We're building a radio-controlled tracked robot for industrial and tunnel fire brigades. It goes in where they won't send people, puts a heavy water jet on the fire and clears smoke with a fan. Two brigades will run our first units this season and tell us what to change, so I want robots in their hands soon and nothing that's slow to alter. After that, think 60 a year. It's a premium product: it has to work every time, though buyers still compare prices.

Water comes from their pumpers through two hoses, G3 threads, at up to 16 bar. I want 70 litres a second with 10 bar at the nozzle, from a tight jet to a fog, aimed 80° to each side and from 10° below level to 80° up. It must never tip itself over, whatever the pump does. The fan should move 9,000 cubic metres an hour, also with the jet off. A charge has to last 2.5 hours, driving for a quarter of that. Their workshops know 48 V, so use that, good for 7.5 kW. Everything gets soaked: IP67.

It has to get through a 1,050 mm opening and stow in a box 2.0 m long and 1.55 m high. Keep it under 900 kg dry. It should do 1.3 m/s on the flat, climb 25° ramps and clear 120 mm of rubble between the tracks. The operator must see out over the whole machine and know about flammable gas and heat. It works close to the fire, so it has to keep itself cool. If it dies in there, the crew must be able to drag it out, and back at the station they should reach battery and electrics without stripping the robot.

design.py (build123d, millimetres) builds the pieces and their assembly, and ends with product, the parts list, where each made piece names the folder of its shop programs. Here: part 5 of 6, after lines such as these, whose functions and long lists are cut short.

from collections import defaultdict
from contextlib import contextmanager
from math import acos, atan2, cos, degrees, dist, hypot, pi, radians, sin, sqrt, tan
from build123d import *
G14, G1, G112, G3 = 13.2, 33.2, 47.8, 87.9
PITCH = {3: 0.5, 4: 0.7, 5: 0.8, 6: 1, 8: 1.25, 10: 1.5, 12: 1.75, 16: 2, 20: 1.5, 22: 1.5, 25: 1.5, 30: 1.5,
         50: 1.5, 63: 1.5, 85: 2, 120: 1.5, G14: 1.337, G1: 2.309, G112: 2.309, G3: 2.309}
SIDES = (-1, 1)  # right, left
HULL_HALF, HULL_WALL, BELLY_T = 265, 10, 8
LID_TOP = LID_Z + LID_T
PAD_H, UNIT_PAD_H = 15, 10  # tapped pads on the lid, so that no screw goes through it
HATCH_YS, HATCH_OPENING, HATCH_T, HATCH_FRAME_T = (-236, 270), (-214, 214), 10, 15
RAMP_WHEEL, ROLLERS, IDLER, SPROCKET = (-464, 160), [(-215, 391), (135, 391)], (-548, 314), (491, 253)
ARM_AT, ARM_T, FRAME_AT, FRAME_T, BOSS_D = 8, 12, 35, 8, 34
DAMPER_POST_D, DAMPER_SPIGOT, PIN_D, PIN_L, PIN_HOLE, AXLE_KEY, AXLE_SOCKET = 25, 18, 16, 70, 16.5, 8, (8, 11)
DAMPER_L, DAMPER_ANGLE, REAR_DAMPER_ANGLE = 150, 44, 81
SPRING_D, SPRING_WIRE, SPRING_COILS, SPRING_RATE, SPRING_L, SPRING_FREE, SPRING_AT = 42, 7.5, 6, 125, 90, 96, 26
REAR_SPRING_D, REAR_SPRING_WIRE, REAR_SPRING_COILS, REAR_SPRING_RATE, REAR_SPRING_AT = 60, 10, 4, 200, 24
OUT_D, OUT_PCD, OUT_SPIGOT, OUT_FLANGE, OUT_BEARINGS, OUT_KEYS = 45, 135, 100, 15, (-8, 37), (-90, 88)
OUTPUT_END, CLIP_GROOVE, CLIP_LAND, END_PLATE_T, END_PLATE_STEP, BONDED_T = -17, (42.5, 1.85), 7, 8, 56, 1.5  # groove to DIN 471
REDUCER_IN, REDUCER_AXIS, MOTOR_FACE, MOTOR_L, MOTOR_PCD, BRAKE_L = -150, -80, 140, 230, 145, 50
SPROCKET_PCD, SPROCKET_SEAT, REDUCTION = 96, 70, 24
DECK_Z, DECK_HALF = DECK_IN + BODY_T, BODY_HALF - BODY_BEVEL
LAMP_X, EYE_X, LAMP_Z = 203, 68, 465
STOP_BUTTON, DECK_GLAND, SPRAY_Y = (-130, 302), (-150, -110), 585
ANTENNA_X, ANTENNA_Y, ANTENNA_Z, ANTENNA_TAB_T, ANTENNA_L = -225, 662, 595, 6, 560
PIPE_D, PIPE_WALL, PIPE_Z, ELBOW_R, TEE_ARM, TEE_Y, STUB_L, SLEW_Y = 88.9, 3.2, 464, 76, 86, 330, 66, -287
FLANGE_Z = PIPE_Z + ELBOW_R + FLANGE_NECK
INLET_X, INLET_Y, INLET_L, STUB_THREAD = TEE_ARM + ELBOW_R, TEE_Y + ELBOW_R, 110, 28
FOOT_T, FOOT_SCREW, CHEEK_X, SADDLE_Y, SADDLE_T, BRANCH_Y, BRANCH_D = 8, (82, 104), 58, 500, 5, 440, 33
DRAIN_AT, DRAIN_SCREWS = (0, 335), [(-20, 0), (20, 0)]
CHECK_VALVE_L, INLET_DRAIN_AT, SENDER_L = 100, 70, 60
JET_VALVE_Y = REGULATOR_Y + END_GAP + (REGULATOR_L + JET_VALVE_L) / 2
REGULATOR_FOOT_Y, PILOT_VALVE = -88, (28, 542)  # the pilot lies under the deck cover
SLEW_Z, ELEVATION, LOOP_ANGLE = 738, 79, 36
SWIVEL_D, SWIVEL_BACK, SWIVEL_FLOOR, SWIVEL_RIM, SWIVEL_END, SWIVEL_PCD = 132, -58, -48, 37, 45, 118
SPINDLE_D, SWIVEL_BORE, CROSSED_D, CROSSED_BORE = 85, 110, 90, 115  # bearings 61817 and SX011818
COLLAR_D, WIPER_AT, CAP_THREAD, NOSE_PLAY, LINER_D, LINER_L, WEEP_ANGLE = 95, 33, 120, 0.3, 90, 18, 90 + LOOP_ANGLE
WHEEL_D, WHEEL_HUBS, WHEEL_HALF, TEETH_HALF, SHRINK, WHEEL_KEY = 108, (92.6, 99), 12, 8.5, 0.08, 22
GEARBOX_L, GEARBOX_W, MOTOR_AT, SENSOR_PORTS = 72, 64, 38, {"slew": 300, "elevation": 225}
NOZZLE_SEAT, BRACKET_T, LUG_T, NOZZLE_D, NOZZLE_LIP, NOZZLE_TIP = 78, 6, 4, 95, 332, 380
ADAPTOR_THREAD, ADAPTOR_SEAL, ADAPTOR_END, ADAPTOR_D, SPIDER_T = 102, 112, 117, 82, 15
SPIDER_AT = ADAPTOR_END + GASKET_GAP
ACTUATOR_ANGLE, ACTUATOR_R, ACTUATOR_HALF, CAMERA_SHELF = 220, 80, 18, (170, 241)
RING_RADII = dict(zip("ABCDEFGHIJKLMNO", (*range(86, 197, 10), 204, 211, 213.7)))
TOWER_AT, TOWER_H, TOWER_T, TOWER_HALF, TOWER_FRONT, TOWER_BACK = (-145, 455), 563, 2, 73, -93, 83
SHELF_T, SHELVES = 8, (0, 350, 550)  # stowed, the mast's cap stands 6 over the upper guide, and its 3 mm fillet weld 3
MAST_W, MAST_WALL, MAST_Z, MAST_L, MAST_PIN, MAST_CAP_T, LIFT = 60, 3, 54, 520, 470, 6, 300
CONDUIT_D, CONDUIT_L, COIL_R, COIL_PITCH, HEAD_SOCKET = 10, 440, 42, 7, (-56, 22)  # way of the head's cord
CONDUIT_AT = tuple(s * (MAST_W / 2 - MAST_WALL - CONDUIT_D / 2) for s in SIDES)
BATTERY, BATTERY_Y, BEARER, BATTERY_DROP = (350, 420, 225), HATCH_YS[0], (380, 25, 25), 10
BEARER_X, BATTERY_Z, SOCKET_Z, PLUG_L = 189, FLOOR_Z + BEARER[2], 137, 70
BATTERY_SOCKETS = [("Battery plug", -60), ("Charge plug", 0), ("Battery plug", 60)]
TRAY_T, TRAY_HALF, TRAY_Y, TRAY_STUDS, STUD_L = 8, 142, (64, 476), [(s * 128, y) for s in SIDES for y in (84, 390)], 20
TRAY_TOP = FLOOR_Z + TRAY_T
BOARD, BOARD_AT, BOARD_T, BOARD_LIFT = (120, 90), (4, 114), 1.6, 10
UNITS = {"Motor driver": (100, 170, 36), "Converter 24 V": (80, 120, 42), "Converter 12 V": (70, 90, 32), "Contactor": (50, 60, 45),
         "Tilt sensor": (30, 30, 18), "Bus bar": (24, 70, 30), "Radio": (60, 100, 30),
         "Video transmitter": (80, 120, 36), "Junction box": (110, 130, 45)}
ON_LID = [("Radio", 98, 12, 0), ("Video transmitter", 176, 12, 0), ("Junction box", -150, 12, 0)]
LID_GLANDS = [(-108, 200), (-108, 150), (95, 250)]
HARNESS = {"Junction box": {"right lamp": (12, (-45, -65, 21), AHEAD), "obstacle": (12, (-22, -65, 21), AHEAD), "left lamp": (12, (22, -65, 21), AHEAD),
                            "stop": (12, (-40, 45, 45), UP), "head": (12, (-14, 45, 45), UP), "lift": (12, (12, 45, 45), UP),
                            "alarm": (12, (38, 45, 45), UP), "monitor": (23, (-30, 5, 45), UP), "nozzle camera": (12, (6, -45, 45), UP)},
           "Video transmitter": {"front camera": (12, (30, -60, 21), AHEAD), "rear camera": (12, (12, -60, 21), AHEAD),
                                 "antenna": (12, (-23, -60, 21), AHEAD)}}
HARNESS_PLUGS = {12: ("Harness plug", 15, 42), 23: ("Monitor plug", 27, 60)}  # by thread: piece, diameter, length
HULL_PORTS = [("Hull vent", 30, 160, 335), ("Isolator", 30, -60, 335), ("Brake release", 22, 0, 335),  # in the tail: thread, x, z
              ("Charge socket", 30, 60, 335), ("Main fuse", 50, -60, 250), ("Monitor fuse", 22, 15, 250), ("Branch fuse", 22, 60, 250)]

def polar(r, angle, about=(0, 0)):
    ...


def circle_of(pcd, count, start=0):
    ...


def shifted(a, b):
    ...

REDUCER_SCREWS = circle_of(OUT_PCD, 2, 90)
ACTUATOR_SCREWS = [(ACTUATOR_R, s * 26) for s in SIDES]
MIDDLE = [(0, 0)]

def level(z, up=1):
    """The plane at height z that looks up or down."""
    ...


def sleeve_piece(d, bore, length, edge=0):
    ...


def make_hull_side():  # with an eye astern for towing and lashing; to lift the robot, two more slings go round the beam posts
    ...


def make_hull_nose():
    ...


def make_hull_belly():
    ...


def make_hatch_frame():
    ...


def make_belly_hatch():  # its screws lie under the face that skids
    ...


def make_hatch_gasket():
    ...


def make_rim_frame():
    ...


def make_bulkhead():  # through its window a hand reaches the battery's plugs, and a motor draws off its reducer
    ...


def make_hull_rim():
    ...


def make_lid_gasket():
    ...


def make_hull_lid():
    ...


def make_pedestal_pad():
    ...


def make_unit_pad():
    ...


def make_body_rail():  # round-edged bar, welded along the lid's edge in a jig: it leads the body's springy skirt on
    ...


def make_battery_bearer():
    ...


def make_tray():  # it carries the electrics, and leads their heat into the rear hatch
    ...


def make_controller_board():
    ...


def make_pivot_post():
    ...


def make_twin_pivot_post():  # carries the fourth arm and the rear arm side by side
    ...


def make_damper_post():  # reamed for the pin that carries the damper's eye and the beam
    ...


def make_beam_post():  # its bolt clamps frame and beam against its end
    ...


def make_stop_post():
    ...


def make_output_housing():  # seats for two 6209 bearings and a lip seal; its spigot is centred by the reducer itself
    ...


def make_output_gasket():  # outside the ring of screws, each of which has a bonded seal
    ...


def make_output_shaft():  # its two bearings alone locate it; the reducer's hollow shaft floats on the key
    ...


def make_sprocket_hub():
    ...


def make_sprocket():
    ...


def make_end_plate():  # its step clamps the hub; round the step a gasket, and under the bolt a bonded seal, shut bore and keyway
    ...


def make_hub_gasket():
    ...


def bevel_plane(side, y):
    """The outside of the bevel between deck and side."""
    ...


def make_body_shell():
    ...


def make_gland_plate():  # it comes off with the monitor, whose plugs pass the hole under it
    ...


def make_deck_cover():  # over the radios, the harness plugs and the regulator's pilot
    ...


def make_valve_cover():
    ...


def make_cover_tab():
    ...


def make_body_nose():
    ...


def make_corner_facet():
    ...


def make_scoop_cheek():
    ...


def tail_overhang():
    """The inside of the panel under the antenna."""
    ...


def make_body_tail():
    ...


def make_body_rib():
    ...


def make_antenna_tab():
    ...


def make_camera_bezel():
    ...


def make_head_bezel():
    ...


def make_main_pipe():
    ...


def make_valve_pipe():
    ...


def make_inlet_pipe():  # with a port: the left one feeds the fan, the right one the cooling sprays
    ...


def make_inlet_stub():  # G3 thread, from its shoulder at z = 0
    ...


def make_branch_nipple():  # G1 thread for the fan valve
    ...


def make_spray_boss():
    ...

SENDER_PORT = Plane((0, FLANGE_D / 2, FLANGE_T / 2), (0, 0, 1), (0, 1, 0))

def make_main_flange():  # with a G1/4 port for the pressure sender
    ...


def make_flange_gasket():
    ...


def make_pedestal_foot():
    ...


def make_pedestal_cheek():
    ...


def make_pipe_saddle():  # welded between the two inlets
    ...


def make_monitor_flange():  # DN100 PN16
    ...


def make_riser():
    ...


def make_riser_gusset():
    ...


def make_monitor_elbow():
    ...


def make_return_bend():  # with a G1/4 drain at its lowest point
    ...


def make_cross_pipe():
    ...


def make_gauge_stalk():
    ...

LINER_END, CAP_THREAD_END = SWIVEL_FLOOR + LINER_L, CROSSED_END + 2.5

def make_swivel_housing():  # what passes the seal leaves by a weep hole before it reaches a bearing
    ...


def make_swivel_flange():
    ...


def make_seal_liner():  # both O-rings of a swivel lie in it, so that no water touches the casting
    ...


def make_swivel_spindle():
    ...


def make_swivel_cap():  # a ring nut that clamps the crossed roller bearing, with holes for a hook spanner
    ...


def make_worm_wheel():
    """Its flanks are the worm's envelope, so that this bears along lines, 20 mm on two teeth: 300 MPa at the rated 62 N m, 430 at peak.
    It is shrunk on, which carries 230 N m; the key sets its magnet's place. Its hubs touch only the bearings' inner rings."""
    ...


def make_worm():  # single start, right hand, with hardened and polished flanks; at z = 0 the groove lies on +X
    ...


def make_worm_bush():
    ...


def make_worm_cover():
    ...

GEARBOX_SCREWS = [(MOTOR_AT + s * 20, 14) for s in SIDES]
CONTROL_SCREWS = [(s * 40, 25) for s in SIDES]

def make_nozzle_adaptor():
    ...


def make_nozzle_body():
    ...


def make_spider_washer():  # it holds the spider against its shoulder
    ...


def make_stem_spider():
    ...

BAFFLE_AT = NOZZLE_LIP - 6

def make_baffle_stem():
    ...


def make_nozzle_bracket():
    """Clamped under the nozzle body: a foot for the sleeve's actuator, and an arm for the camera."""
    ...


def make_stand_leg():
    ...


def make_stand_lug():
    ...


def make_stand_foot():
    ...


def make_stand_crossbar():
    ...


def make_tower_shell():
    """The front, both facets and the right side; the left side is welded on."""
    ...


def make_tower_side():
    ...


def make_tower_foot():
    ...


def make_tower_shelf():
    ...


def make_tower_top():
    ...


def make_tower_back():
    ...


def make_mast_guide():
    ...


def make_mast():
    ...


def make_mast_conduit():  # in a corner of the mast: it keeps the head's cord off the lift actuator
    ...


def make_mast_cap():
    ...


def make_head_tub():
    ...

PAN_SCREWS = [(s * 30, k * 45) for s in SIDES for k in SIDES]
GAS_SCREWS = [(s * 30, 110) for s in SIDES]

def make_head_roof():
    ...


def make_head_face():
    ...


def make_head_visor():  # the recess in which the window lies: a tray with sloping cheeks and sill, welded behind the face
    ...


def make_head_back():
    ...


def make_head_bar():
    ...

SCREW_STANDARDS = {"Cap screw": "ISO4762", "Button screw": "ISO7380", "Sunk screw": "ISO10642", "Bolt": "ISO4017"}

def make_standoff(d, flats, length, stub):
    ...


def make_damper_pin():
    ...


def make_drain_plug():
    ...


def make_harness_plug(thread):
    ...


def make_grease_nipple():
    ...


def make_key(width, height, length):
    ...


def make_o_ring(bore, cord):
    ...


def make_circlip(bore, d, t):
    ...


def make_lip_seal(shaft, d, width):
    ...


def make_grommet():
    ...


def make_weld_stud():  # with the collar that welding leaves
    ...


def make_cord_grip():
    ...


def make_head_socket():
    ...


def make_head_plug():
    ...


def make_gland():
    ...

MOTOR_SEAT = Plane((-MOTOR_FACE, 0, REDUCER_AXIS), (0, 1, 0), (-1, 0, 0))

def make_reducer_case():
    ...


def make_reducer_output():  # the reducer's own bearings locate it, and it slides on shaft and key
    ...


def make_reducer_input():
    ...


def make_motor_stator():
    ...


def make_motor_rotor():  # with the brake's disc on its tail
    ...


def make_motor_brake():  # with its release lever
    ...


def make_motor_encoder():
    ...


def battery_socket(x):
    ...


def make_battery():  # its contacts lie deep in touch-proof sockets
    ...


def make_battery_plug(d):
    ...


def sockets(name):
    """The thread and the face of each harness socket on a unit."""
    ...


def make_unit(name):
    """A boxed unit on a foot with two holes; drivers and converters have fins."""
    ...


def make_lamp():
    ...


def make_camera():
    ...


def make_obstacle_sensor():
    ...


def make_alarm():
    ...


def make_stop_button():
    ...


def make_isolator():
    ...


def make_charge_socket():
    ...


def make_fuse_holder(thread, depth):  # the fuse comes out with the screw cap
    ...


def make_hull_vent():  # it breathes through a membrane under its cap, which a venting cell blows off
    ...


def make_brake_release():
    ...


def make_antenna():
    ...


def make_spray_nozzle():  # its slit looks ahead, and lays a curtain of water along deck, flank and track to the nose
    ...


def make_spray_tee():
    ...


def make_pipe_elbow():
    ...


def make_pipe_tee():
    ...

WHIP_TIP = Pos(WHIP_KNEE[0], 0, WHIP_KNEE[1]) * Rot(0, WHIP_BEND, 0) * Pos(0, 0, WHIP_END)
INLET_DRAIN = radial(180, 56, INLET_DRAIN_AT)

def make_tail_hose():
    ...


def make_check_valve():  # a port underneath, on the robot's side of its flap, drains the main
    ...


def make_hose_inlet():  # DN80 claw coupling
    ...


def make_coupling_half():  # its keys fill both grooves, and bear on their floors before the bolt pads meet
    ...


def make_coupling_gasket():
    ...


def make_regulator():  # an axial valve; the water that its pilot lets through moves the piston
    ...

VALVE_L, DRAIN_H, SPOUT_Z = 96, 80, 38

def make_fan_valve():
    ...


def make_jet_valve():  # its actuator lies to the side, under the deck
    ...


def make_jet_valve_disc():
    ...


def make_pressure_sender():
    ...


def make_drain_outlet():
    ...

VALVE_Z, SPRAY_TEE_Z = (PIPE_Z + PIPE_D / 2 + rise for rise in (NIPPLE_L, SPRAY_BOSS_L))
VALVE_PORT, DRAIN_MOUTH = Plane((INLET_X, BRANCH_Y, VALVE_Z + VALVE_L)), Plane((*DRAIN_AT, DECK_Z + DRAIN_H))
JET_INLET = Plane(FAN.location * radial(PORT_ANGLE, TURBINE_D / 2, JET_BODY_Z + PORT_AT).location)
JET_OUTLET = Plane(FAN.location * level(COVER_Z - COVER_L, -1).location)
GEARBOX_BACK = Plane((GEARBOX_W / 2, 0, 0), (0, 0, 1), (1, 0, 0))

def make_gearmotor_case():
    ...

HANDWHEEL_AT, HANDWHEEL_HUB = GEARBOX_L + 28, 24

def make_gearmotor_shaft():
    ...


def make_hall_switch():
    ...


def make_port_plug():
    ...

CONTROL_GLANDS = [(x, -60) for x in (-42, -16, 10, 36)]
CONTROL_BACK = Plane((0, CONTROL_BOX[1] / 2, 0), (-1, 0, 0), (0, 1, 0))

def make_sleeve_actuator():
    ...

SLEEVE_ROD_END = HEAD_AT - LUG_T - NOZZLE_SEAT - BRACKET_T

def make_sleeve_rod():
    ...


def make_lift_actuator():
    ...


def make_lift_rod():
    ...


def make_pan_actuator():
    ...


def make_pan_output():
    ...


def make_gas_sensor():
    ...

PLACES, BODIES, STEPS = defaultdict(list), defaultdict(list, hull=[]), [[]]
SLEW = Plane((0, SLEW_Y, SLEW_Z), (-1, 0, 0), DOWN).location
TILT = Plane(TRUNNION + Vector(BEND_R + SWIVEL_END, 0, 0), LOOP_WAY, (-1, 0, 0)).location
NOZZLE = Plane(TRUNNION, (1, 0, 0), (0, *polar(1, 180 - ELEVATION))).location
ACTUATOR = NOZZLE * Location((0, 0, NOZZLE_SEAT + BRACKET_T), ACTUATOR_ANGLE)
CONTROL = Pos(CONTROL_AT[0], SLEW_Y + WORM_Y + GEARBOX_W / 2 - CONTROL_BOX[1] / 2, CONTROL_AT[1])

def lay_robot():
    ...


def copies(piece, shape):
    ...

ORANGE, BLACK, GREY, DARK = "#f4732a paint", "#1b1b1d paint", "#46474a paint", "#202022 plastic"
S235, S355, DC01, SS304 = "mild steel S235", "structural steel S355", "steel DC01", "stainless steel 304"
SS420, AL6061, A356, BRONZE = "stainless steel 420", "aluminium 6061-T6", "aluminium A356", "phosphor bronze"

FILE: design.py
MADE = [
    (S235, BLACK, "Hull belly, Hull nose, Hull side, Hatch frame, Bulkhead, Rim frame, Hull rim, Hull lid, Body rail, Pedestal pad, Unit pad, "
                  "Battery bearer, Jack block, Jack shoe, Fan grille, Mast conduit, "
                  "Shroud flange, Fan cradle, Stand leg, Stand lug, Stand foot, Stand crossbar, Mast, Mast cap, Guard rim, Guard spoke, "
                  + ", ".join(f"Guard ring {letter}" for letter in RING_RADII)),
    (S355, BLACK, "Pivot post, Twin pivot post, Damper post, Beam post, Stop post, Front arm, Swing arm, Rear arm, Arm boss, Wheel hub, "
                  "Track beam, Beam boss, Idler slide, Track frame, Guard standoff, Output housing, Belly hatch"),
    (S355, GREY, "Road wheel, Roller wheel, Idler wheel"),
    (S355, "zinc steel", "Post sleeve, End plate"),
    ("steel C45", BLACK, "Sprocket hub"),
    ("wear steel 450 HB", BLACK, "Sprocket"),
    ("alloy steel 42CrMo4", "zinc steel", "Wheel axle, Output shaft"),
    ("alloy steel 42CrMo4", "steel", "Worm"),
    (DC01, ORANGE, "Body shell, Body nose, Body tail, Corner facet, Scoop cheek, Deck cover, Valve cover, Right guard, Left guard, Tower shell, "
                   "Tower side, Tower back, Head tub, Head roof, Head face, Head visor, Head back, Gland plate"),
    (S355, ORANGE, "Antenna tab"),
    (S235, ORANGE, "Body rib, Cover tab, Tower foot, Tower shelf, Tower top, Head bar"),
    (DC01, BLACK, "Fan duct, Shroud band, Shroud back"),
    (DC01, "#b8262c paint", "Guard disc"),
    (S355, BLACK, "Worm cover, Control bracket, Sleeve lug, Nozzle bracket"),
    (SS304, "stainless steel", "Main pipe, Inlet pipe, Inlet stub, Branch nipple, Spray boss, Main flange, Pedestal foot, Pedestal cheek, "
                               "Valve pipe, Pipe saddle, Seal liner, Stem spider, Baffle stem"),
    (SS420, "stainless steel", "Fan shaft"),
    (AL6061, ORANGE, "Monitor flange, Riser, Riser gusset, Cross pipe, Gauge stalk, Swivel flange, Swivel spindle, Swivel cap, Nozzle adaptor"),
    (A356, ORANGE, "Monitor elbow, Return bend, Swivel housing"),
    (AL6061, "#1d1d20 anodised", "Nozzle body, Nozzle sleeve, Baffle, Fan hub, Turbine housing, Jet body, Turbine cover"),
    (AL6061, GREY, "Hub cap"),
    (AL6061, "aluminium", "Tray, Camera bezel, Head bezel"),
    (BRONZE, "bronze", "Arm bush, Worm bush, Worm wheel, Turbine runner"),
    ("PA6-GF30", DARK, "Fan blade"),
    ("PA12", DARK, "Fog bumper"),
    ("acetal (POM)", DARK, "Mast guide, Rim segment"),
    ("rubber EPDM", "black rubber", "Output gasket, Hub gasket, Flange gasket, Turbine gasket, Spider washer"),
    ("silicone", "black rubber", "Lid gasket, Hatch gasket"),
    ("FR4", "green plastic", "Controller board"),
]
WETTED = ("Nyloc nut M12", "Washer M12", "Key 5x5x14")


def threads(d, on, spots, depth, male=False, pitch=None):
    """Threads of a part, bought or made, from a plane against its normal."""
    return [{"male": male, "d": d, "pitch": pitch or PITCH[d], "from": on.from_local_coords((*spot, 0)), "to": on.from_local_coords((*spot, -depth))}
            for spot in spots]


def male(d, length, on=Plane.XY, pitch=None):
    return threads(d, on, MIDDLE, length, True, pitch)


def female(d, z, depth, up=1):
    return threads(d, level(z, up), MIDDLE, depth)


def bought(name, finish, grams, listed=(), **more):
    return {"bought": name, "finish": finish, "grams": grams, **({"threads": list(listed)} if listed else {}), **more}


def piece_list():
    pieces = {name: {"folder": name.lower().replace(" ", "_"), "material": material, "finish": finish}
              for material, finish, names in MADE for name in names.split(", ")}
    planned = {"Nozzle adaptor": male(85, 20, level(ADAPTOR_THREAD)), "Nozzle body": female(85, NOZZLE_SEAT + BRACKET_T, 19, -1),
               "Swivel cap": male(CAP_THREAD, 7, level(SWIVEL_RIM)), "Swivel housing": female(CAP_THREAD, SWIVEL_RIM, SWIVEL_RIM - CAP_THREAD_END),
               "Stem spider": female(12, SPIDER_T, SPIDER_T), "Baffle": female(12, BAFFLE_AT, 26, -1),
               "Baffle stem": male(12, 13.5, level(SPIDER_AT + 11.5)) + male(12, 18.5, level(BAFFLE_AT + 22))}
    for name, listed in planned.items():
        pieces[name]["threads"] = listed
    for name in PLACES:
        kind, _, size = name.rpartition(" ")
        standard = {**SCREW_STANDARDS, "Nyloc nut": "ISO7040", "Washer": "ISO7089"}.get(kind)
        if standard:
            entry = f"{standard} {size}" + " with locking patch" * (kind in SCREW_STANDARDS)
            pieces[name] = {"bought": f"{entry} stainless", "finish": "stainless steel"} if name in WETTED else {"bought": entry}
        elif kind == "Key":
            pieces[name] = {"bought": f"parallel key DIN 6885 A {size}", "material": SS304 if name in WETTED else "steel C45", "finish": "steel"}
        elif kind == "Lock nut":
            pieces[name] = bought(f"thin lock nut {size}, stainless", "stainless steel", round(0.6 * int(size[1:])), female(int(size[1:]), 6, 6))
    for ring, share in (("outer", 0.6), ("inner", 0.4)):
        pieces[f"Bearing 6004 {ring}"] = bought("ball bearing 6004-2RS C3, 20 x 42 x 12", "steel", 70 * share)
        pieces[f"Bearing 6204 {ring}"] = bought("ball bearing 6204-2RS C3, 20 x 47 x 14, with waterproof grease", "steel", 110 * share)
        pieces[f"Bearing 6209 {ring}"] = bought("ball bearing 6209-2RS C3, 45 x 85 x 19", "steel", 420 * share)
        pieces[f"Bearing 61817 {ring}"] = bought("ball bearing 61817-2RS, 85 x 110 x 13", "steel", 270 * share)
        pieces[f"Bearing SX011818 {ring}"] = bought("crossed roller bearing SX011818, 90 x 115 x 13, 96 kN static axial", "steel", 400 * share)
    damper, rear_damper = (f"coil-over damper {DAMPER_L} mm eye to eye, {rate} N/mm preset chrome-silicon spring of {coils} coils with ground ends, "
                           f"{SPRING_FREE} free and {SPRING_L} fitted, with bump buffer{packer}"
                           for rate, coils, packer in ((SPRING_RATE, SPRING_COILS, " and packer"), (REAR_SPRING_RATE, REAR_SPRING_COILS, "")))
    reducer = f"bevel-helical reducer {REDUCTION}:1, 500 N m, hollow shaft 40"
    motor = "brushless motor 48 V 3.5 kW 3000 rpm, 20 N m peak, with encoder and 32 N m spring-applied brake with hand release"
    gearmotor = "right-angle gear motor 24 V 100 W, 3 N m at 210 rpm, with encoder, IP67"
    sleeve = "linear actuator 24 V 500 N, stroke 30, with limit switches, IP67"
    lift = "tubular linear actuator 24 V 750 N, stroke 300, self-locking, with limit switches and built-in CAN motor driver, IP67"
    pan = "hollow-shaft rotary actuator 24 V 6 N m with worm gear, encoder and built-in CAN motor driver, IP67"
    butterfly = "grooved-end butterfly valve DN80, 25 bar, EPDM seat, with actuator 24 V 60 N m, CAN, shut without power, IP67"
    plugged = {name: [t for thread, face in sockets(name) for t in male(thread, 10, face.offset(10), 1)] for name in HARNESS}
    pieces |= {
        "Track": bought("rubber track 150 x 72 x 40 with steel cores and aramid cords", "#2a2a2c rubber", 32000, material="rubber"),
        "Damper body": bought(damper, BLACK, 280), "Damper rod": bought(damper, "chrome", 165),
        "Damper spring": bought(damper, BLACK, 300, material="spring steel"), "Damper buffer": bought(damper, "black rubber", 5, material="rubber"),
        "Buffer packer": bought(damper, DARK, 4, material="PA6"),
        "Rear damper body": bought(rear_damper, BLACK, 330), "Rear damper rod": bought(rear_damper, "chrome", 240),
        "Rear damper spring": bought(rear_damper, BLACK, 580, material="spring steel"),
        "Rear damper buffer": bought(rear_damper, "black rubber", 5, material="rubber"),
        "Damper pin": bought(f"parallel pin with internal thread ISO 8735 {PIN_D} m6 x {PIN_L}, M8, hardened stainless", "stainless steel", 104,
                             female(8, 0, 16), material=SS420),
        "Pivot washer": bought("large washer ISO 7094 M10, 34 x 11 x 3", "zinc steel", 19),
        "Grease bolt": bought("drilled hexagon bolt M10 x 25 with grease nipple DIN 71412", "zinc steel", 26, male(10, 25)),
        "Grease nipple": bought("grease nipple DIN 71412 M6", "zinc steel", 3, male(6, 6)),
        "Weld stud": bought("weld stud ISO 13918 RD M8 x 20", "steel", 8, male(8, STUD_L - 3, level(STUD_L)), material=S235),
        "Shoulder screw": bought("shoulder screw ISO 7379 16 x 16, M12", "zinc steel", 72, male(12, ARM_T)),
        "Board standoff": bought("hexagon standoff M3 x 10, male and female", "brass", 2, male(3, 5) + female(3, BOARD_LIFT, 6.5)),
        "Reducer case": bought(reducer, GREY, 19200, threads(10, level(-HULL_WALL), circle_of(OUT_PCD, 6), 20)
                               + threads(6, level(-HULL_WALL), REDUCER_SCREWS, 14) + threads(8, MOTOR_SEAT, circle_of(MOTOR_PCD, 4, 45), 16)),
        "Reducer output": bought(reducer, "steel", 1800), "Reducer input": bought(reducer, "steel", 1000),
        "Motor stator": bought(motor, BLACK, 11000), "Motor rotor": bought(motor, "steel", 5000),
        "Motor brake": bought(motor, "zinc steel", 2500), "Motor encoder": bought(motor, DARK, 200),
        "Output seal": bought("double-lip shaft seal 62 x 85 x 10", "black rubber", 45, material="rubber NBR"),
        "Turbine seal": bought("pressure shaft seal 20 x 47 x 7, stainless spring", "black rubber", 15, material="rubber FKM"),
        "Swivel seal": {"bought": "ORING 81x2.5"}, "Sleeve seal": {"bought": "ORING 91x2.5"}, "Adaptor seal": {"bought": "ORING 78x2.5"},
        "Swivel wiper": {"bought": "ORING 91x2.5"}, "Pivot seal": {"bought": "ORING 25x2"}, "Neck seal": {"bought": "ORING 56x2.5"},
        "Bonded seal": bought("bonded sealing washer M10, 16 x 10.7 x 1.5", "zinc steel", 1),
        "Hub bolt seal": bought("bonded sealing washer M12, 19 x 12.7 x 1.5", "zinc steel", 2),
        "Drain plug": bought("hexagon socket pipe plug DIN 906 R1/4, stainless", "stainless steel", 8, male(G14, HATCH_T)),
        "Hull vent": bought("membrane vent M30 x 1.5 for battery housings, 16 L/min at 2 kPa, bursts open to 22 mm at 20 kPa, IP68", DARK, 30, male(30, 16)),
        "Mast pin": bought("spring pin ISO 8752 8 x 60", "blackened steel", 14, material="spring steel"), "Magnet": {"bought": "MAGNET 5x5"},
        "Circlip 20": bought("circlip DIN 471 20 x 1.2", "blackened steel", 1.5, material="spring steel"),
        "Circlip 45": bought("circlip DIN 471 45 x 1.75", "blackened steel", 7.5, material="spring steel", flexible=True),
        "Circlip 85": bought("circlip DIN 471 85 x 3", "blackened steel", 36, material="spring steel", flexible=True),
        "Battery": bought("LiFePO4 battery 48 V 150 Ah with management board, protection, thermistor, touch-proof sockets and fused charge port",
                          "#2d4f86 paint", 64000, [t for _, x in BATTERY_SOCKETS for t in threads(25, battery_socket(x), MIDDLE, 20)]),
        "Battery plug": bought("touch-proof single-pole plug 250 A for 50 mm2, keyed, with screw lock", DARK, 160, male(25, 16)),
        "Charge plug": bought("touch-proof two-pole plug 40 A, keyed, with screw lock", DARK, 90, male(25, 16)),
        "Tilt sensor": bought("two-axis inclinometer 12 V, CAN", DARK, 60),
        "Brake release": bought("screw handle for a panel, with two sealed Bowden cables and a 12 V 3 A switch that its first turn forces open",
                                "#c0281e plastic", 230, male(22, 20)),
        "Motor driver": bought("brushless motor driver 48 V 100 A, 200 A peak, CAN, with brake output", "aluminium", 1500),
        "Converter 24 V": bought("isolated converter 48 V to 24 V 40 A", "aluminium", 850),
        "Converter 12 V": bought("isolated converter 48 V to 12 V 15 A", "aluminium", 450),
        "Contactor": bought("contactor 48 V 300 A with precharge, coil 12 V", DARK, 450),
        "Bus bar": bought("minus bus bar 300 A with cover", DARK, 200),
        "Main fuse": bought("fuse 250 A 80 V in a panel holder with screw cap, IP67", DARK, 350, male(50, 20)),
        "Branch fuse": bought("fuse 16 A 80 V in a panel holder with screw cap, IP67", DARK, 50, male(22, 20)),
        "Monitor fuse": bought("fuse 30 A 80 V in a panel holder with screw cap, IP67", DARK, 50, male(22, 20)),
        "Radio": bought("control radio 12 V, serial, 1000 m, IP67", "aluminium", 300),
        "Video transmitter": bought("four-channel video transmitter 12 V 10 W with diplexer and keyed sockets, IP67", "aluminium", 450,
                                    plugged["Video transmitter"]),
        "Junction box": bought("junction box IP67 with fused terminals for 40 A and keyed sockets", "grey plastic", 700, plugged["Junction box"]),
        "Harness plug": bought("cable plug M12, keyed, IP67", DARK, 20, threads(12, level(11), MIDDLE, 10, pitch=1)),
        "Monitor plug": bought("cable plug M23, 30 A and CAN, keyed, IP67", "nickel", 110, threads(23, level(11), MIDDLE, 10, pitch=1)),
        "Cable gland": bought("cable gland M25 x 1.5 with a sealing insert for its cables, IP68", "nickel", 55, male(25, 12)),
        "Grommet": bought("grommet for a 5 mm cable in a 9 mm hole", "black rubber", 0.6, material="silicone"),
        "Cord grip": bought("push-in cord grip for a 6 mm cord in an 8 mm bore", "black rubber", 0.5, material="rubber EPDM"),
        "Head socket": bought("panel socket M12, 8 poles, keyed, IP67", "nickel", 22, male(16, SHELF_T) + male(12, 8, level(11), 1)),
        "Head plug": bought("angled plug M12, 8 poles, keyed, IP67, on a shielded coiled cord", DARK, 30, threads(12, level(12), MIDDLE, 9, pitch=1)),
        "Isolator": bought("battery isolator switch 48 V 300 A, IP67", "#c0281e plastic", 300, male(30, 20)),
        "Charge socket": bought("charge socket 58 V 30 A with cap, IP67", DARK, 120, male(30, 20)),
        "Stop button": bought("emergency stop button 22 mm, IP67", "#c0281e plastic", 70, male(22, 20)),
        "Alarm": bought("flashing buzzer 12 V, IP67", DARK, 40, male(30, 20)),
        "Lamp": bought("LED lamp 12 V 7 W, IP67", "#d9dcdf plastic", 260, male(63, 20), material=AL6061),
        "Camera": bought("panel camera 12 V with sealed window, IP67", DARK, 180, male(50, 20)),
        "Obstacle sensor": bought("ultrasonic sensor M30, 12 V, 4 m, IP67", "#e8e2cf plastic", 110, male(30, 20)),
        "Antenna": bought("dual-band glass-fibre rod antenna 560 on a sprung bulkhead base", "#e6e9ee plastic", 300, male(16, 20)),
        "Gas sensor": bought("flammable gas, temperature and humidity sensor 12 V, CAN, behind membranes, IP67", "aluminium", 450,
                             threads(4, level(10), [(x, 0) for x, _ in GAS_SCREWS], 10)),
        "Nozzle camera": bought("bullet camera 12 V, IP68", "stainless steel", 220, female(6, 0, 11, -1)),
        "Control box": bought("monitor controller 24 V, three 15 A motor channels, CAN, IP67", BLACK, 1600, threads(5, CONTROL_BACK, CONTROL_SCREWS, 11)),
        "Gearmotor case": bought(gearmotor, BLACK, 2100, threads(5, GEARBOX_BACK, GEARBOX_SCREWS, 11)),
        "Gearmotor shaft": bought(gearmotor, "steel", 250, female(6, HANDWHEEL_AT + HANDWHEEL_HUB - 1, 14)),
        "Handwheel": bought("dished handwheel 114, 12 mm bore with flat", DARK, 130),
        "Hall switch": bought("Hall proximity switch M12, 24 V, IP67", "nickel", 35, male(12, 11, pitch=1)),
        "Port plug": bought("screw plug DIN 908 M12 x 1", "zinc steel", 11, male(12, 9, pitch=1)),
        "Sleeve actuator": bought(sleeve, BLACK, 750, threads(5, level(11), ACTUATOR_SCREWS, 11)),
        "Sleeve rod": bought(sleeve, "chrome", 100, female(5, SLEEVE_ROD_END, 11)),
        "Lift actuator": bought(lift, "aluminium", 1500), "Lift rod": bought(lift, "chrome", 600),
        "Pan actuator": bought(pan, BLACK, 700, threads(4, level(10), PAN_SCREWS, 10)), "Pan output": bought(pan, "steel", 250),
        "Gauge": bought("pressure gauge 63, 2.5 MPa, G1/4 at the back", "aluminium", 160, male(G14, 10)),
        "Drain cock": bought("drain cock G1/4", "brass", 35, male(G14, 8)),
        "Pipe elbow": bought("butt-weld elbow DN80, short radius", "stainless steel", 810, material=SS304),
        "Pipe tee": bought("butt-weld tee DN80", "stainless steel", 1400, material=SS304),
        "Tail hose": bought("wire-reinforced water hose 76 mm, 25 bar, G3 ends, 360 long, with two 6 mm stainless restraint ropes", "black rubber", 3200,
                            female(G3, 0, 32, -1) + male(G3, STUB_THREAD, Plane(WHIP_TIP).offset(STUB_THREAD)), material="rubber EPDM"),
        "Hose inlet": bought("aluminium hose coupling DN80, G3", BLACK, 600, female(G3, 0, 32, -1)),
        "Check valve": bought("check valve DN80, 25 bar, G3, with drain port", BLACK, 1600,
                              female(G3, 0, 32, -1) + male(G3, STUB_THREAD, level(CHECK_VALVE_L + STUB_THREAD)) + threads(G14, INLET_DRAIN, MIDDLE, 14)),
        "Coupling half": bought("housing half of a rigid grooved coupling DN80 to ISO 6182-12, 35 bar", "#c0281e paint", 480, material="ductile iron"),
        "Coupling gasket": bought("gasket for a grooved coupling DN80", "black rubber", 100, material="rubber EPDM"),
        "Regulator": bought("axial pressure-reducing valve DN80, 25 bar, grooved ends, anti-cavitation cage, closing in 0.1 s, with proportional pilot "
                            "24 V 1 A, CAN, 0.4 to 1.0 MPa, 0.4 without power, IP67", "stainless steel", 10500, material=SS304),
        "Jet valve": bought(butterfly, "#2d4f86 paint", 5400), "Jet valve disc": bought(butterfly, "stainless steel", 500, material=SS304),
        "Pressure sender": bought("pressure transducer 2.5 MPa, G1/4, 12 V, CAN, IP67", "stainless steel", 90, male(G14, 11)),
        "Fan valve": bought("motorised ball valve G1, full bore, with strainer, 25 bar, 12 V, shut without power, IP67", "brass", 1300,
                            female(G1, 0, 20, -1) + female(G1, VALVE_L, 20)),
        "Drain outlet": bought("deck elbow G1 1/2 with spout", BLACK, 1200, female(G112, DRAIN_H, 20) + threads(8, level(12), DRAIN_SCREWS, 12)),
        "Supply hose": bought("water hose 32 mm with stainless braid, 25 bar, G1 swivel ends, 700 long", "stainless steel", 1300,
                              male(G1, 17, JET_INLET) + male(G1, 17, VALVE_PORT), material="rubber EPDM"),
        "Return hose": bought("water hose 38 mm, 10 bar, G1 1/2 swivel ends, one with an elbow, 450 long", "black rubber", 1300,
                              threads(G112, JET_OUTLET, MIDDLE, 18) + male(G112, 17, DRAIN_MOUTH), material="rubber EPDM"),
        "Mist lance": bought("mist nozzle on a lance, G1/4", "brass", 220, male(G14, 11)),
        "Spray nozzle": bought("bulkhead flat-fan nozzle M10, side outlet, 50 degrees, 12 L/min at 1.0 MPa", "stainless steel", 30, male(10, 20)),
        "Spray tee": bought("push-in tee G1/4 for 8 mm tube", "nickel", 45, male(G14, 10)),
    }
    return pieces

# ======== Wiring
# 48 V, 250 A: battery, main fuse, isolator, contactor, both motor drivers, and back over the bus bar (50 mm2). The charge socket goes to the
#   battery's fused port. Each driver feeds its motor (three phases, 81 A, 146 A peak), releases its brake (1 A) and reads its encoder.
# 24 V, 40 A, switched: from the contactor's load side through the 30 A monitor fuse to its converter and the junction box (6 mm2), then the
#   monitor's control box (4 mm2; two gearmotors of 6 A, 12 A at peak, and the sleeve actuator, 2 A, on 15 A channels; two Hall switches),
#   the lift (3 A), the pan actuator (1 A), the jet valve (2 A) and the regulator's pilot (1 A): 21 A in all, and 36 A with every drive at
#   its peak. Each of these has its own driver, and is a node on the CAN bus.
# 12 V, 15 A: from the isolator through the branch fuse to its converter, then the controller board (4 A: contactor coil, fan valve,
#   lamps, alarm, radio, obstacle sensor), the video transmitter with its four cameras, and on the CAN bus the gas sensor, the tilt sensor
#   and the pressure sender. Radio and video share the antenna. All three fuses are changed from outside, at the tail.
# The stop button lies in series with the contactor's coil and with the fan valve. Without the processor it takes the supply from every
#   motor: both brakes fall in, the regulator falls to 0.4 MPa, and the jet valve and the fan valve shut. Only lamps, alarm, sensors,
#   cameras and radios stay on.
# The switch of the brake release lies in series with the contactor's coil too. While the handle is screwed in at all, nothing drives,
#   and the board, which reads the switch, sounds the alarm and warns the operator.
# Every lead between tray and hull has the slack to let the rear hatch down by 150.

def cable(d, *way, bend=4, finish="black rubber"):
    """A cable along corners (x, y, z), or (x, y, z, body), rounded to so many diameters where there is room."""
    points, bodies = [Vector(c[:3]) for c in way], [c[3] if len(c) > 3 else "hull" for c in way]
    runs = [b - a for a, b in zip(points, points[1:])]
    wanted = [0, *[bend * d * tan(radians(a.get_angle(b) / 2)) for a, b in zip(runs, runs[1:])], 0]
    room = [min(1, 0.95 * run.length / (a + b or 1)) for run, a, b in zip(runs, wanted, wanted[1:])]
    cuts = [0, *[w * min(a, b) for w, a, b in zip(wanted[1:], room, room[1:])], 0]
    through = []
    for k, run in enumerate(runs):
        heading = run.normalized()
        through += [[bodies[k], points[k] + heading * cuts[k], heading], [bodies[k + 1], points[k + 1] - heading * cuts[k + 1], heading]]
    return {"d": d, "finish": finish, "through": through}


def carried(body, frame, *corners):
    return [(*(frame * Pos(*c)).position, body) for c in corners]


def arch(d, a, b, top, **more):
    """A lead between two terminals that look up."""
    return cable(d, a, (*a[:2], top), (*b[:2], top), b, **more)


def bight(d, terminal, gland, reach, low, *onward):
    """A lead from the tray up through a gland of the lid, with its slack in a bight that reaches to a spot."""
    high = low + 7 * d
    return cable(d, terminal, (*terminal[:2], low), (*reach, low), (*reach, high), (*gland, high), (*gland, onward[0][2]), *onward, bend=3.3)


def hull_cables():
    red, over = "#b8262c rubber", LID_TOP + 75
    driver, large, small, contactor, bar, tilt = (TRAY_TOP + UNITS[name][2] for name in
                                                  ("Motor driver", "Converter 24 V", "Converter 12 V", "Contactor", "Bus bar", "Tilt sensor"))
    plug_y, plug_z, upper, lower = BATTERY_Y + BATTERY[1] / 2 + PLUG_L, BATTERY_Z + SOCKET_Z, HULL_PORTS[0][3], HULL_PORTS[-1][3]
    right, power, left = LID_GLANDS
    signal, lamps, valve, video = (shifted(gland, (x, 0)) for gland in (right, left) for x in (-3.5, 4.5))

    def board(x, y, z=TRAY_TOP + BOARD_LIFT + 2):
        return *shifted(BOARD_AT, (x, y)), z

    cables = [
        cable(13, (-60, plug_y, plug_z), (-60, 330, plug_z), (-52, 430, lower), (-52, 520, lower), finish=red),
        cable(13, (-68, 520, lower), (-68, 465, lower), (-67, 465, upper), (-67, 535, upper), finish=red),
        cable(13, (-53, 535, upper), (-53, 490, upper), (-10, 240, 382), (-10, 240, contactor), finish=red),
        cable(13, (60, plug_y, plug_z), (60, 65, plug_z), (52, 125, 380), (46, 206, 380), (46, 206, bar)),
        cable(9, (60, 550, upper), (60, 460, upper), (20, 330, upper), (0, 130, plug_z), (0, plug_y, plug_z)),
        arch(11, (46, 240, bar), (84, 304, driver), 232),
        arch(11, (46, 224, bar), (-84, 304, driver), 272),
        cable(6, (18, 254, contactor), (18, 254, 296), (15, 460, lower - 4), (15, 540, lower - 4), finish=red),
        cable(6, (15, 540, lower + 4), (15, 490, lower + 4), (-68, 248, 290), (-68, 248, large), finish=red),
        cable(5, (-56, 535, upper - 10), (-56, 500, upper - 10), (60, 500, lower + 4), (60, 540, lower + 4), finish=red),
        cable(5, (60, 540, lower - 4), (60, 490, lower - 4), (82, 250, 270), (82, 250, small), finish=red),
        arch(6, (40, 192, bar), (-68, 175, large), 228),
        arch(5, (53, 192, bar), (100, 200, small), 215),
        arch(6, (88, 172, small), board(-50, -27), 218),
        arch(4, board(-45, 37), (0, 222, contactor), 238),
        arch(5, board(50, -22), (92, 108, tilt), 200),
        arch(4, (100, 172, small), (100, 126, tilt), 208),
        arch(5, (84, 126, tilt), (30, 425, driver), 244),
        arch(5, (30, 445, driver), (-30, 445, driver), 218),
        cable(4, (0, 530, upper - 5), (0, 480, upper - 5), (0, 235, 292), board(-20, 37, 288), board(-20, 37)),
        bight(9, board(-53, 20), signal, (-92, 50), 262, (-122, 135, over), (-122, 115, 436), (-122, 77, 436)),
        bight(6, board(39, 37), lamps, (-22, 52), 296, (-86, 135, over + 10), (-104, 115, 436), (-104, 77, 436)),
        bight(12, (-104, 145, large), power, (-13, 88), 273, (-185, 235, over + 35), (-175, 185, 438), (-175, 77, 438)),
        bight(5, board(-35, 37), valve, (90, 70), 262, (100, 385, 524), (100, BRANCH_Y - 10, 522), (100, BRANCH_Y - 10, VALVE_Z + 14)),
        bight(6, (109, 245, small), video, (108, 130), 280, (194, 200, 524), (194, 50, 524), (194, 50, 447)),
    ]
    for s in SIDES:
        axis, z = s * (HULL_HALF + REDUCER_AXIS), SPROCKET[1]
        cables.append(arch(11, (s * 14, 206, contactor), (s * 40, 298, driver), 256, finish=red))
        cables += [arch(9, (s * 96, y + 150, driver), (axis, y, z + 62), 376, finish="#f4732a rubber") for y in (270, 290, 310)]
        cables += [arch(5, (s * 99, y0, driver), (axis, y1, z + r), top) for y0, y1, r, top in ((340, 96, 54, 335), (320, 56, 29, 345))]
        cables.append(cable(5, (s * 4, 530, upper + 2), (s * 4, 470, upper + 15), (s * 114, 340, z), (s * 114, 107, z), bend=16))
    return cables


BOX_TOP = LID_TOP + UNIT_PAD_H + UNITS["Junction box"][2]


def plugged_lead(use, run):
    """The tail of a harness plug, and the first corner of its lead, so far on."""
    name, x, y, _ = next(unit for unit in ON_LID if use in HARNESS.get(unit[0], ()))
    thread, spot, way = HARNESS[name][use]
    return [tuple(Vector(x, y, LID_TOP + UNIT_PAD_H) + spot + Vector(way) * (HARNESS_PLUGS[thread][2] + k)) for k in (0, run)]


def body_cables():
    tower, high, across_main, tee = Pos(*TOWER_AT, DECK_Z), 528, 538, SPRAY_TEE_Z + 13
    under, sender = high - DECK_Z, SENDER_PORT.offset(SENDER_L).origin + (0, SLEW_Y, FLANGE_Z)
    # Between its plug and the grip in the mast's foot, the head's cord is a free coil of three turns round the lift actuator:
    # 790 long, of which the raised mast needs 330. Above the grip it travels with the mast, and twists along the conduit as the head pans
    coil = [(*polar(sqrt(2) * COIL_R, 90 * k - 45), 16 + COIL_PITCH * k / 4) for k in range(9)]

    def astern(use, lane):
        return *plugged_lead(use, 30), (lane, 400, high), (lane, 470, high)

    cables = [
        cable(6, *plugged_lead("right lamp", 100), (-LAMP_X, -400, LAMP_Z), (-LAMP_X, -501, LAMP_Z)),
        cable(6, *plugged_lead("left lamp", 335), (LAMP_X, -430, LAMP_Z), (LAMP_X, -501, LAMP_Z)),
        cable(5, *plugged_lead("obstacle", 100), (-175, -450, LAMP_Z), (-EYE_X, -450, LAMP_Z), (-EYE_X, -501, LAMP_Z)),
        cable(5, *plugged_lead("front camera", 100), (190, -300, high), (150, -450, LAMP_Z), (EYE_X, -450, LAMP_Z), (EYE_X, -488, LAMP_Z)),
        cable(5, *plugged_lead("rear camera", 30), (188, -120, high), (176, -20, high), (176, 180, high), (140, 260, high), (0, 400, across_main), (0, 510, high),
              (0, 510, LAMP_Z), (0, 532, LAMP_Z)),
        arch(6, (-106, -14, BOX_TOP), (98, -14, 441), across_main),
        arch(6, (-106, -26, BOX_TOP), (158, -26, 447), across_main),
        arch(5, (110, 20, 441), (158, 20, 447), 475),
        cable(6, (-124, 10, BOX_TOP), (-124, 10, across_main), (-80, 100, across_main), (150, JET_VALVE_Y, across_main), (150, JET_VALVE_Y, PIPE_Z + 50)),
        cable(5, (-102, PILOT_VALVE[0], BOX_TOP), (-102, *PILOT_VALVE), (-66, *PILOT_VALVE)),
        cable(5, (-115, -42, BOX_TOP), (-115, -42, sender.Z), (0, -60, sender.Z), tuple(sender)),
        cable(5, *plugged_lead("antenna", 45), (215, -135, high + 10), (215, 245, high + 10), (ANTENNA_X, 245, high + 10), (ANTENNA_X, 545, high + 10),
              (ANTENNA_X - 12, 572, high + 16), *carried("hull", tail_overhang().location, (ANTENNA_X, 0, 22), (ANTENNA_X, 0, -6)),
              (ANTENNA_X, ANTENNA_Y, 546), (ANTENNA_X, ANTENNA_Y, 577)),
        cable(6, *plugged_lead("stop", 30), (-190, STOP_BUTTON[1], high), (*STOP_BUTTON, high + 8), (*STOP_BUTTON, 563)),
        cable(5, *astern("lift", -104), *carried("hull", tower, (-7, 62, under), (-7, 62, 12), (-7, 28, 12)), bend=3.2),
        cable(5, *astern("alarm", -96), *carried("hull", tower, (7, 58, under), (7, 58, 80), (58, 58, 80), (58, -49, 80), (0, -49, 80), (0, -65, 80))),
        cable(6, *astern("head", -112), *carried("hull", tower, (*HEAD_SOCKET, under), (*HEAD_SOCKET, -18))),
        cable(6, *carried("hull", tower, (HEAD_SOCKET[0], -8, 25.5), (HEAD_SOCKET[0], -COIL_R, 17), *coil),
              *carried("lift", tower, (COIL_R, 50, 32), (*CONDUIT_AT, 27), (*CONDUIT_AT, 520), (0, 0, 562), (0, 0, 670)),
              *carried("pan", tower, (0, 45, 670), (0, 45, 621)), bend=7),
        cable(5, *carried("pan", tower, (0, -36, 621), (0, -36, 710), (0, -59, 710))),
        cable(5, *carried("pan", tower, (28, 45, 621), (28, 45, 693), (28, 79, 693))),
    ]
    for s, way in zip(SIDES, ([(-215, BRANCH_Y, tee), (-205, 500, 525), (-190, 545, 525)], [(-70, BRANCH_Y, tee), (40, 515, 538), (170, 530, 525)])):
        cables.append(cable(8, (s * 24 - INLET_X, BRANCH_Y, tee), *way, *carried("hull", bevel_plane(s, SPRAY_Y).location, (-10, 0, -64), (0, 0, -28)),
                            finish="#2d6fb0 plastic"))
    return cables


def monitor_cables():
    """The two that cross the slew joint are held only in the deck's gland and at their far ends. Between these the control cable hangs free
    for 535, and needs 480 at the end of the slew. The camera's lies in a bight ahead of the riser, which pays out for slew and elevation together."""
    glands = [carried("slew", CONTROL, (*spot, -20))[0] for spot in CONTROL_GLANDS]

    def under(k, z):
        return glands[k], (*glands[k][:2], z, "slew")

    cables = [
        cable(9, *under(0, 655), (-135, -420, 660, "slew"), *carried("elevation", ACTUATOR, (ACTUATOR_R, 8, -85), (ACTUATOR_R, 8, 0)), bend=8),
        cable(8, *under(1, 640), (-96, -390, 640, "slew"), (-96, -390, SLEW_Z - 27, "slew"), bend=6),
        cable(6, *under(3, 792), (-40, -368, 792, "slew"), (50, -368, 796, "slew"), (82, -356, 800, "slew")),
        cable(11, *plugged_lead("monitor", 38), (DECK_GLAND[0] - 3, DECK_GLAND[1], 554), (DECK_GLAND[0] - 3, DECK_GLAND[1], 695), (-190, -200, 625),
              (-230, -330, 625, "slew"), (-200, -380, 780, "slew"), *under(2, 780)[::-1], bend=3.2),
        cable(5, *plugged_lead("nozzle camera", 25), (DECK_GLAND[0] + 5.5, DECK_GLAND[1], 550), (DECK_GLAND[0] + 5.5, DECK_GLAND[1], 633),
              (DECK_GLAND[0] + 5.5, DECK_GLAND[1], 683), (-175, -230, 618),
              (-180, -470, 618, "slew"), (-58, -470, 630, "slew"),
              *carried("elevation", NOZZLE, (-58, 30, 70), (-45, 150, 215), (-45, CAMERA_SHELF[0], 262), (-15, CAMERA_SHELF[0], 262)), bend=12),
    ]
    for frame, angle in zip((SLEW, TILT), SENSOR_PORTS.values()):
        way = [polar(97, angle), *[polar(118, a) for a in range(angle, 301, 45)], (70, -102)]
        cables.append(cable(4, *carried("slew", frame, *[(*spot, 0) for spot in way])))
    return cables


def cable_list():
    return hull_cables() + body_cables() + monitor_cables()


if __name__ == "__main__":
    lay_robot()
    assembly = Compound(children=[
        *copies("Hull belly", make_hull_belly()),  # Hull belly
        *copies("Hull nose", make_hull_nose()),  # Hull nose
        *copies("Hatch frame", make_hatch_frame()),  # Hatch frame
        *copies("Belly hatch", make_belly_hatch()),  # Belly hatch
        *copies("Hatch gasket", make_hatch_gasket()),  # Hatch gasket
        *copies("Drain plug", make_drain_plug()),  # Drain plug
        *copies("Hull vent", make_hull_vent()),  # Hull vent
        *copies("Hull side", make_hull_side()),  # Hull side
        *copies("Pivot post", make_pivot_post()),  # Pivot post
        *copies("Twin pivot post", make_twin_pivot_post()),  # Twin pivot post
        *copies("Beam post", make_beam_post()),  # Beam post
        *copies("Damper post", make_damper_post()),  # Damper post
        *copies("Damper pin", make_damper_pin()),  # Damper pin
        *copies("Stop post", make_stop_post()),  # Stop post
        *copies("Bulkhead", make_bulkhead()),  # Bulkhead
        *copies("Rim frame", make_rim_frame()),  # Rim frame
        *copies("Hull rim", make_hull_rim()),  # Hull rim
        *copies("Reducer case", make_reducer_case()),  # Reducer case
        *copies("Reducer output", make_reducer_output()),  # Reducer output
        *copies("Reducer input", make_reducer_input()),  # Reducer input
        *copies("Motor stator", make_motor_stator()),  # Motor stator
        *copies("Motor rotor", make_motor_rotor()),  # Motor rotor
        *copies("Motor brake", make_motor_brake()),  # Motor brake
        *copies("Motor encoder", make_motor_encoder()),  # Motor encoder
        *copies("Output housing", make_output_housing()),  # Output housing
        *copies("Bearing 6209 outer", sleeve_piece(85, 57.7, 19)),  # Bearing 6209 outer
        *copies("Bearing 6209 inner", sleeve_piece(57.6, 45, 19)),  # Bearing 6209 inner
        *copies("Output shaft", make_output_shaft()),  # Output shaft
        *copies("Output seal", make_lip_seal(62, 85, 10)),  # Output seal
        *copies("Key 12x8x70", make_key(12, 8, 70)),  # Key 12x8x70
        *copies("Key 14x9x50", make_key(14, 9, 50)),  # Key 14x9x50
        *copies("Output gasket", make_output_gasket()),  # Output gasket
        *copies("Bonded seal", sleeve_piece(16, 10.7, BONDED_T)),  # Bonded seal
        *copies("Sprocket hub", make_sprocket_hub()),  # Sprocket hub
        *copies("Sprocket", make_sprocket()),  # Sprocket
        *copies("End plate", make_end_plate()),  # End plate
        *copies("Hub gasket", make_hub_gasket()),  # Hub gasket
        *copies("Hub bolt seal", sleeve_piece(19, 12.7, BONDED_T)),  # Hub bolt seal
        *copies("Circlip 45", make_circlip(CLIP_GROOVE[0], 52, 1.75)),  # Circlip 45
        *copies("Isolator", make_isolator()),  # Isolator
        *copies("Charge socket", make_charge_socket()),  # Charge socket
        *copies("Brake release", make_brake_release()),  # Brake release
        *copies("Main fuse", make_fuse_holder(50, 70)),  # Main fuse
        *copies("Branch fuse", make_fuse_holder(22, 50)),  # Branch fuse
        *copies("Monitor fuse", make_fuse_holder(22, 50)),  # Monitor fuse
        *copies("Weld stud", make_weld_stud()),  # Weld stud
        *copies("Battery bearer", make_battery_bearer()),  # Battery bearer
        *copies("Battery", make_battery()),  # Battery
        *copies("Battery plug", make_battery_plug(28)),  # Battery plug
        *copies("Charge plug", make_battery_plug(22)),  # Charge plug
        *copies("Tray", make_tray()),  # Tray
        *copies("Motor driver", make_unit("Motor driver")),  # Motor driver
        *copies("Converter 24 V", make_unit("Converter 24 V")),  # Converter 24 V
        *copies("Converter 12 V", make_unit("Converter 12 V")),  # Converter 12 V
        *copies("Contactor", make_unit("Contactor")),  # Contactor
        *copies("Tilt sensor", make_unit("Tilt sensor")),  # Tilt sensor
        *copies("Bus bar", make_unit("Bus bar")),  # Bus bar
        *copies("Board standoff", make_standoff(3, 5.5, BOARD_LIFT, 5)),  # Board standoff
        *copies("Controller board", make_controller_board()),  # Controller board
        *copies("Lid gasket", make_lid_gasket()),  # Lid gasket
        *copies("Hull lid", make_hull_lid()),  # Hull lid
        *copies("Body rail", make_body_rail()),  # Body rail
        *copies("Pedestal pad", make_pedestal_pad()),  # Pedestal pad
        *copies("Unit pad", make_unit_pad()),  # Unit pad
        *copies("Cable gland", make_gland()),  # Cable gland
        *copies("Radio", make_unit("Radio")),  # Radio
        *copies("Video transmitter", make_unit("Video transmitter")),  # Video transmitter
        *copies("Junction box", make_unit("Junction box")),  # Junction box
        *copies("Harness plug", make_harness_plug(12)),  # Harness plug
        *copies("Monitor plug", make_harness_plug(23)),  # Monitor plug
        *copies("Main pipe", make_main_pipe()),  # Main pipe
        *copies("Coupling gasket", make_coupling_gasket()),  # Coupling gasket
        *copies("Jet valve", make_jet_valve()),  # Jet valve
        *copies("Jet valve disc", make_jet_valve_disc()),  # Jet valve disc
        *copies("Regulator", make_regulator()),  # Regulator
        *copies("Coupling half", make_coupling_half()),  # Coupling half
        *copies("Valve pipe", make_valve_pipe()),  # Valve pipe
        *copies("Pressure sender", make_pressure_sender()),  # Pressure sender
        *copies("Pipe tee", make_pipe_tee()),  # Pipe tee
        *copies("Pipe elbow", make_pipe_elbow()),  # Pipe elbow
        *copies("Pipe saddle", make_pipe_saddle()),  # Pipe saddle
        *copies("Inlet pipe", make_inlet_pipe()),  # Inlet pipe
        *copies("Inlet stub", make_inlet_stub()),  # Inlet stub
        *copies("Spray boss", make_spray_boss()),  # Spray boss
        *copies("Branch nipple", make_branch_nipple()),  # Branch nipple
        *copies("Main flange", make_main_flange()),  # Main flange
        *copies("Pedestal cheek", make_pedestal_cheek()),  # Pedestal cheek
        *copies("Pedestal foot", make_pedestal_foot()),  # Pedestal foot
        *copies("Fan valve", make_fan_valve()),  # Fan valve
        *copies("Spray tee", make_spray_tee()),  # Spray tee
        *copies("Body shell", make_body_shell()),  # Body shell
        *copies("Body rib", make_body_rib()),  # Body rib
        *copies("Cover tab", make_cover_tab()),  # Cover tab
        *copies("Body nose", make_body_nose()),  # Body nose
        *copies("Body tail", make_body_tail()),  # Body tail
        *copies("Corner facet", make_corner_facet()),  # Corner facet
        *copies("Scoop cheek", make_scoop_cheek()),  # Scoop cheek
        *copies("Antenna tab", make_antenna_tab()),  # Antenna tab
        *copies("Lamp", make_lamp()),  # Lamp
        *copies("Spray nozzle", make_spray_nozzle()),  # Spray nozzle
        *copies("Antenna", make_antenna()),  # Antenna
        *copies("Grommet", make_grommet()),  # Grommet
        *copies("Camera bezel", make_camera_bezel()),  # Camera bezel
        *copies("Camera", make_camera()),  # Camera
        *copies("Obstacle sensor", make_obstacle_sensor()),  # Obstacle sensor
        *copies("Stop button", make_stop_button()),  # Stop button
        *copies("Drain outlet", make_drain_outlet()),  # Drain outlet
        *copies("Stand foot", make_stand_foot()),  # Stand foot
        *copies("Stand lug", make_stand_lug()),  # Stand lug
        *copies("Stand leg", make_stand_leg()),  # Stand leg
        *copies("Stand crossbar", make_stand_crossbar()),  # Stand crossbar
        *copies("Tower shell", make_tower_shell()),  # Tower shell
        *copies("Tower side", make_tower_side()),  # Tower side
        *copies("Tower foot", make_tower_foot()),  # Tower foot
        *copies("Tower shelf", make_tower_shelf()),  # Tower shelf
        *copies("Tower top", make_tower_top()),  # Tower top
        *copies("Alarm", make_alarm()),  # Alarm
        *copies("Lift actuator", make_lift_actuator()),  # Lift actuator
        *copies("Lift rod", make_lift_rod()),  # Lift rod
        *copies("Mast guide", make_mast_guide()),  # Mast guide
        *copies("Mast", make_mast()),  # Mast
        *copies("Mast cap", make_mast_cap()),  # Mast cap
        *copies("Mast conduit", make_mast_conduit()),  # Mast conduit
        *copies("Cord grip", make_cord_grip()),  # Cord grip
        *copies("Head socket", make_head_socket()),  # Head socket
        *copies("Head plug", make_head_plug()),  # Head plug
        *copies("Mast pin", sleeve_piece(8, 5, MAST_W, 0.5)),  # Mast pin
        *copies("Tower back", make_tower_back()),  # Tower back
        *copies("Tail hose", make_tail_hose()),  # Tail hose
        *copies("Check valve", make_check_valve()),  # Check valve
        *copies("Hose inlet", make_hose_inlet()),  # Hose inlet
        *copies("Deck cover", make_deck_cover()),  # Deck cover
        *copies("Gland plate", make_gland_plate()),  # Gland plate
        *copies("Valve cover", make_valve_cover()),  # Valve cover
        *copies("Head tub", make_head_tub()),  # Head tub
        *copies("Head face", make_head_face()),  # Head face
        *copies("Head visor", make_head_visor()),  # Head visor
        *copies("Head back", make_head_back()),  # Head back
        *copies("Head bar", make_head_bar()),  # Head bar
        *copies("Pan actuator", make_pan_actuator()),  # Pan actuator
        *copies("Pan output", make_pan_output()),  # Pan output
        *copies("Head bezel", make_head_bezel()),  # Head bezel
        *copies("Gas sensor", make_gas_sensor()),  # Gas sensor
        *copies("Head roof", make_head_roof()),  # Head roof
        *copies("Flange gasket", make_flange_gasket()),  # Flange gasket
        *copies("Monitor flange", make_monitor_flange()),  # Monitor flange
        *copies("Riser", make_riser()),  # Riser
        *copies("Riser gusset", make_riser_gusset()),  # Riser gusset
        *copies("Swivel spindle", make_swivel_spindle()),  # Swivel spindle
        *copies("Swivel cap", make_swivel_cap()),  # Swivel cap
        *copies("Swivel wiper", make_o_ring(COLLAR_D - 4, 2.5)),  # Swivel wiper
        *copies("Bearing SX011818 outer", sleeve_piece(CROSSED_BORE, 102.6, 13)),  # Bearing SX011818 outer
        *copies("Bearing SX011818 inner", sleeve_piece(102.5, CROSSED_D, 13)),  # Bearing SX011818 inner
        *copies("Bearing 61817 outer", sleeve_piece(110, 93.3, 13)),  # Bearing 61817 outer
        *copies("Bearing 61817 inner", sleeve_piece(93.2, 85, 13)),  # Bearing 61817 inner
        *copies("Key 8x5x22", make_key(8, 5, WHEEL_KEY)),  # Key 8x5x22
        *copies("Worm wheel", make_worm_wheel()),  # Worm wheel
        *copies("Magnet", sleeve_piece(5, 0, 5, 0.2)),  # Magnet
        *copies("Circlip 85", make_circlip(81.5, 93, 3)),  # Circlip 85
        *copies("Swivel seal", make_o_ring(81, 2.5)),  # Swivel seal
        *copies("Swivel housing", make_swivel_housing()),  # Swivel housing
        *copies("Seal liner", make_seal_liner()),  # Seal liner
        *copies("Grease nipple", make_grease_nipple()),  # Grease nipple
        *copies("Worm", make_worm()),  # Worm
        *copies("Worm bush", make_worm_bush()),  # Worm bush
        *copies("Worm cover", make_worm_cover()),  # Worm cover
        *copies("Gearmotor case", make_gearmotor_case()),  # Gearmotor case
        *copies("Gearmotor shaft", make_gearmotor_shaft()),  # Gearmotor shaft
        *copies("Hall switch", make_hall_switch()),  # Hall switch
        *copies("Port plug", make_port_plug()),  # Port plug
        *copies("Monitor elbow", make_monitor_elbow()),  # Monitor elbow
        *copies("Cross pipe", make_cross_pipe()),  # Cross pipe
        *copies("Gauge stalk", make_gauge_stalk()),  # Gauge stalk
        *copies("Return bend", make_return_bend()),  # Return bend
        *copies("Swivel flange", make_swivel_flange()),  # Swivel flange
        *copies("Nozzle adaptor", make_nozzle_adaptor()),  # Nozzle adaptor
        *copies("Nozzle bracket", make_nozzle_bracket()),  # Nozzle bracket
        *copies("Adaptor seal", make_o_ring(78, 2.5)),  # Adaptor seal
        *copies("Spider washer", make_spider_washer()),  # Spider washer
        *copies("Stem spider", make_stem_spider()),  # Stem spider
        *copies("Baffle stem", make_baffle_stem()),  # Baffle stem
        *copies("Nozzle body", make_nozzle_body()),  # Nozzle body
        *copies("Sleeve seal", make_o_ring(91, 2.5)),  # Sleeve seal
        *copies("Sleeve actuator", make_sleeve_actuator()),  # Sleeve actuator
        *copies("Sleeve rod", make_sleeve_rod()),  # Sleeve rod
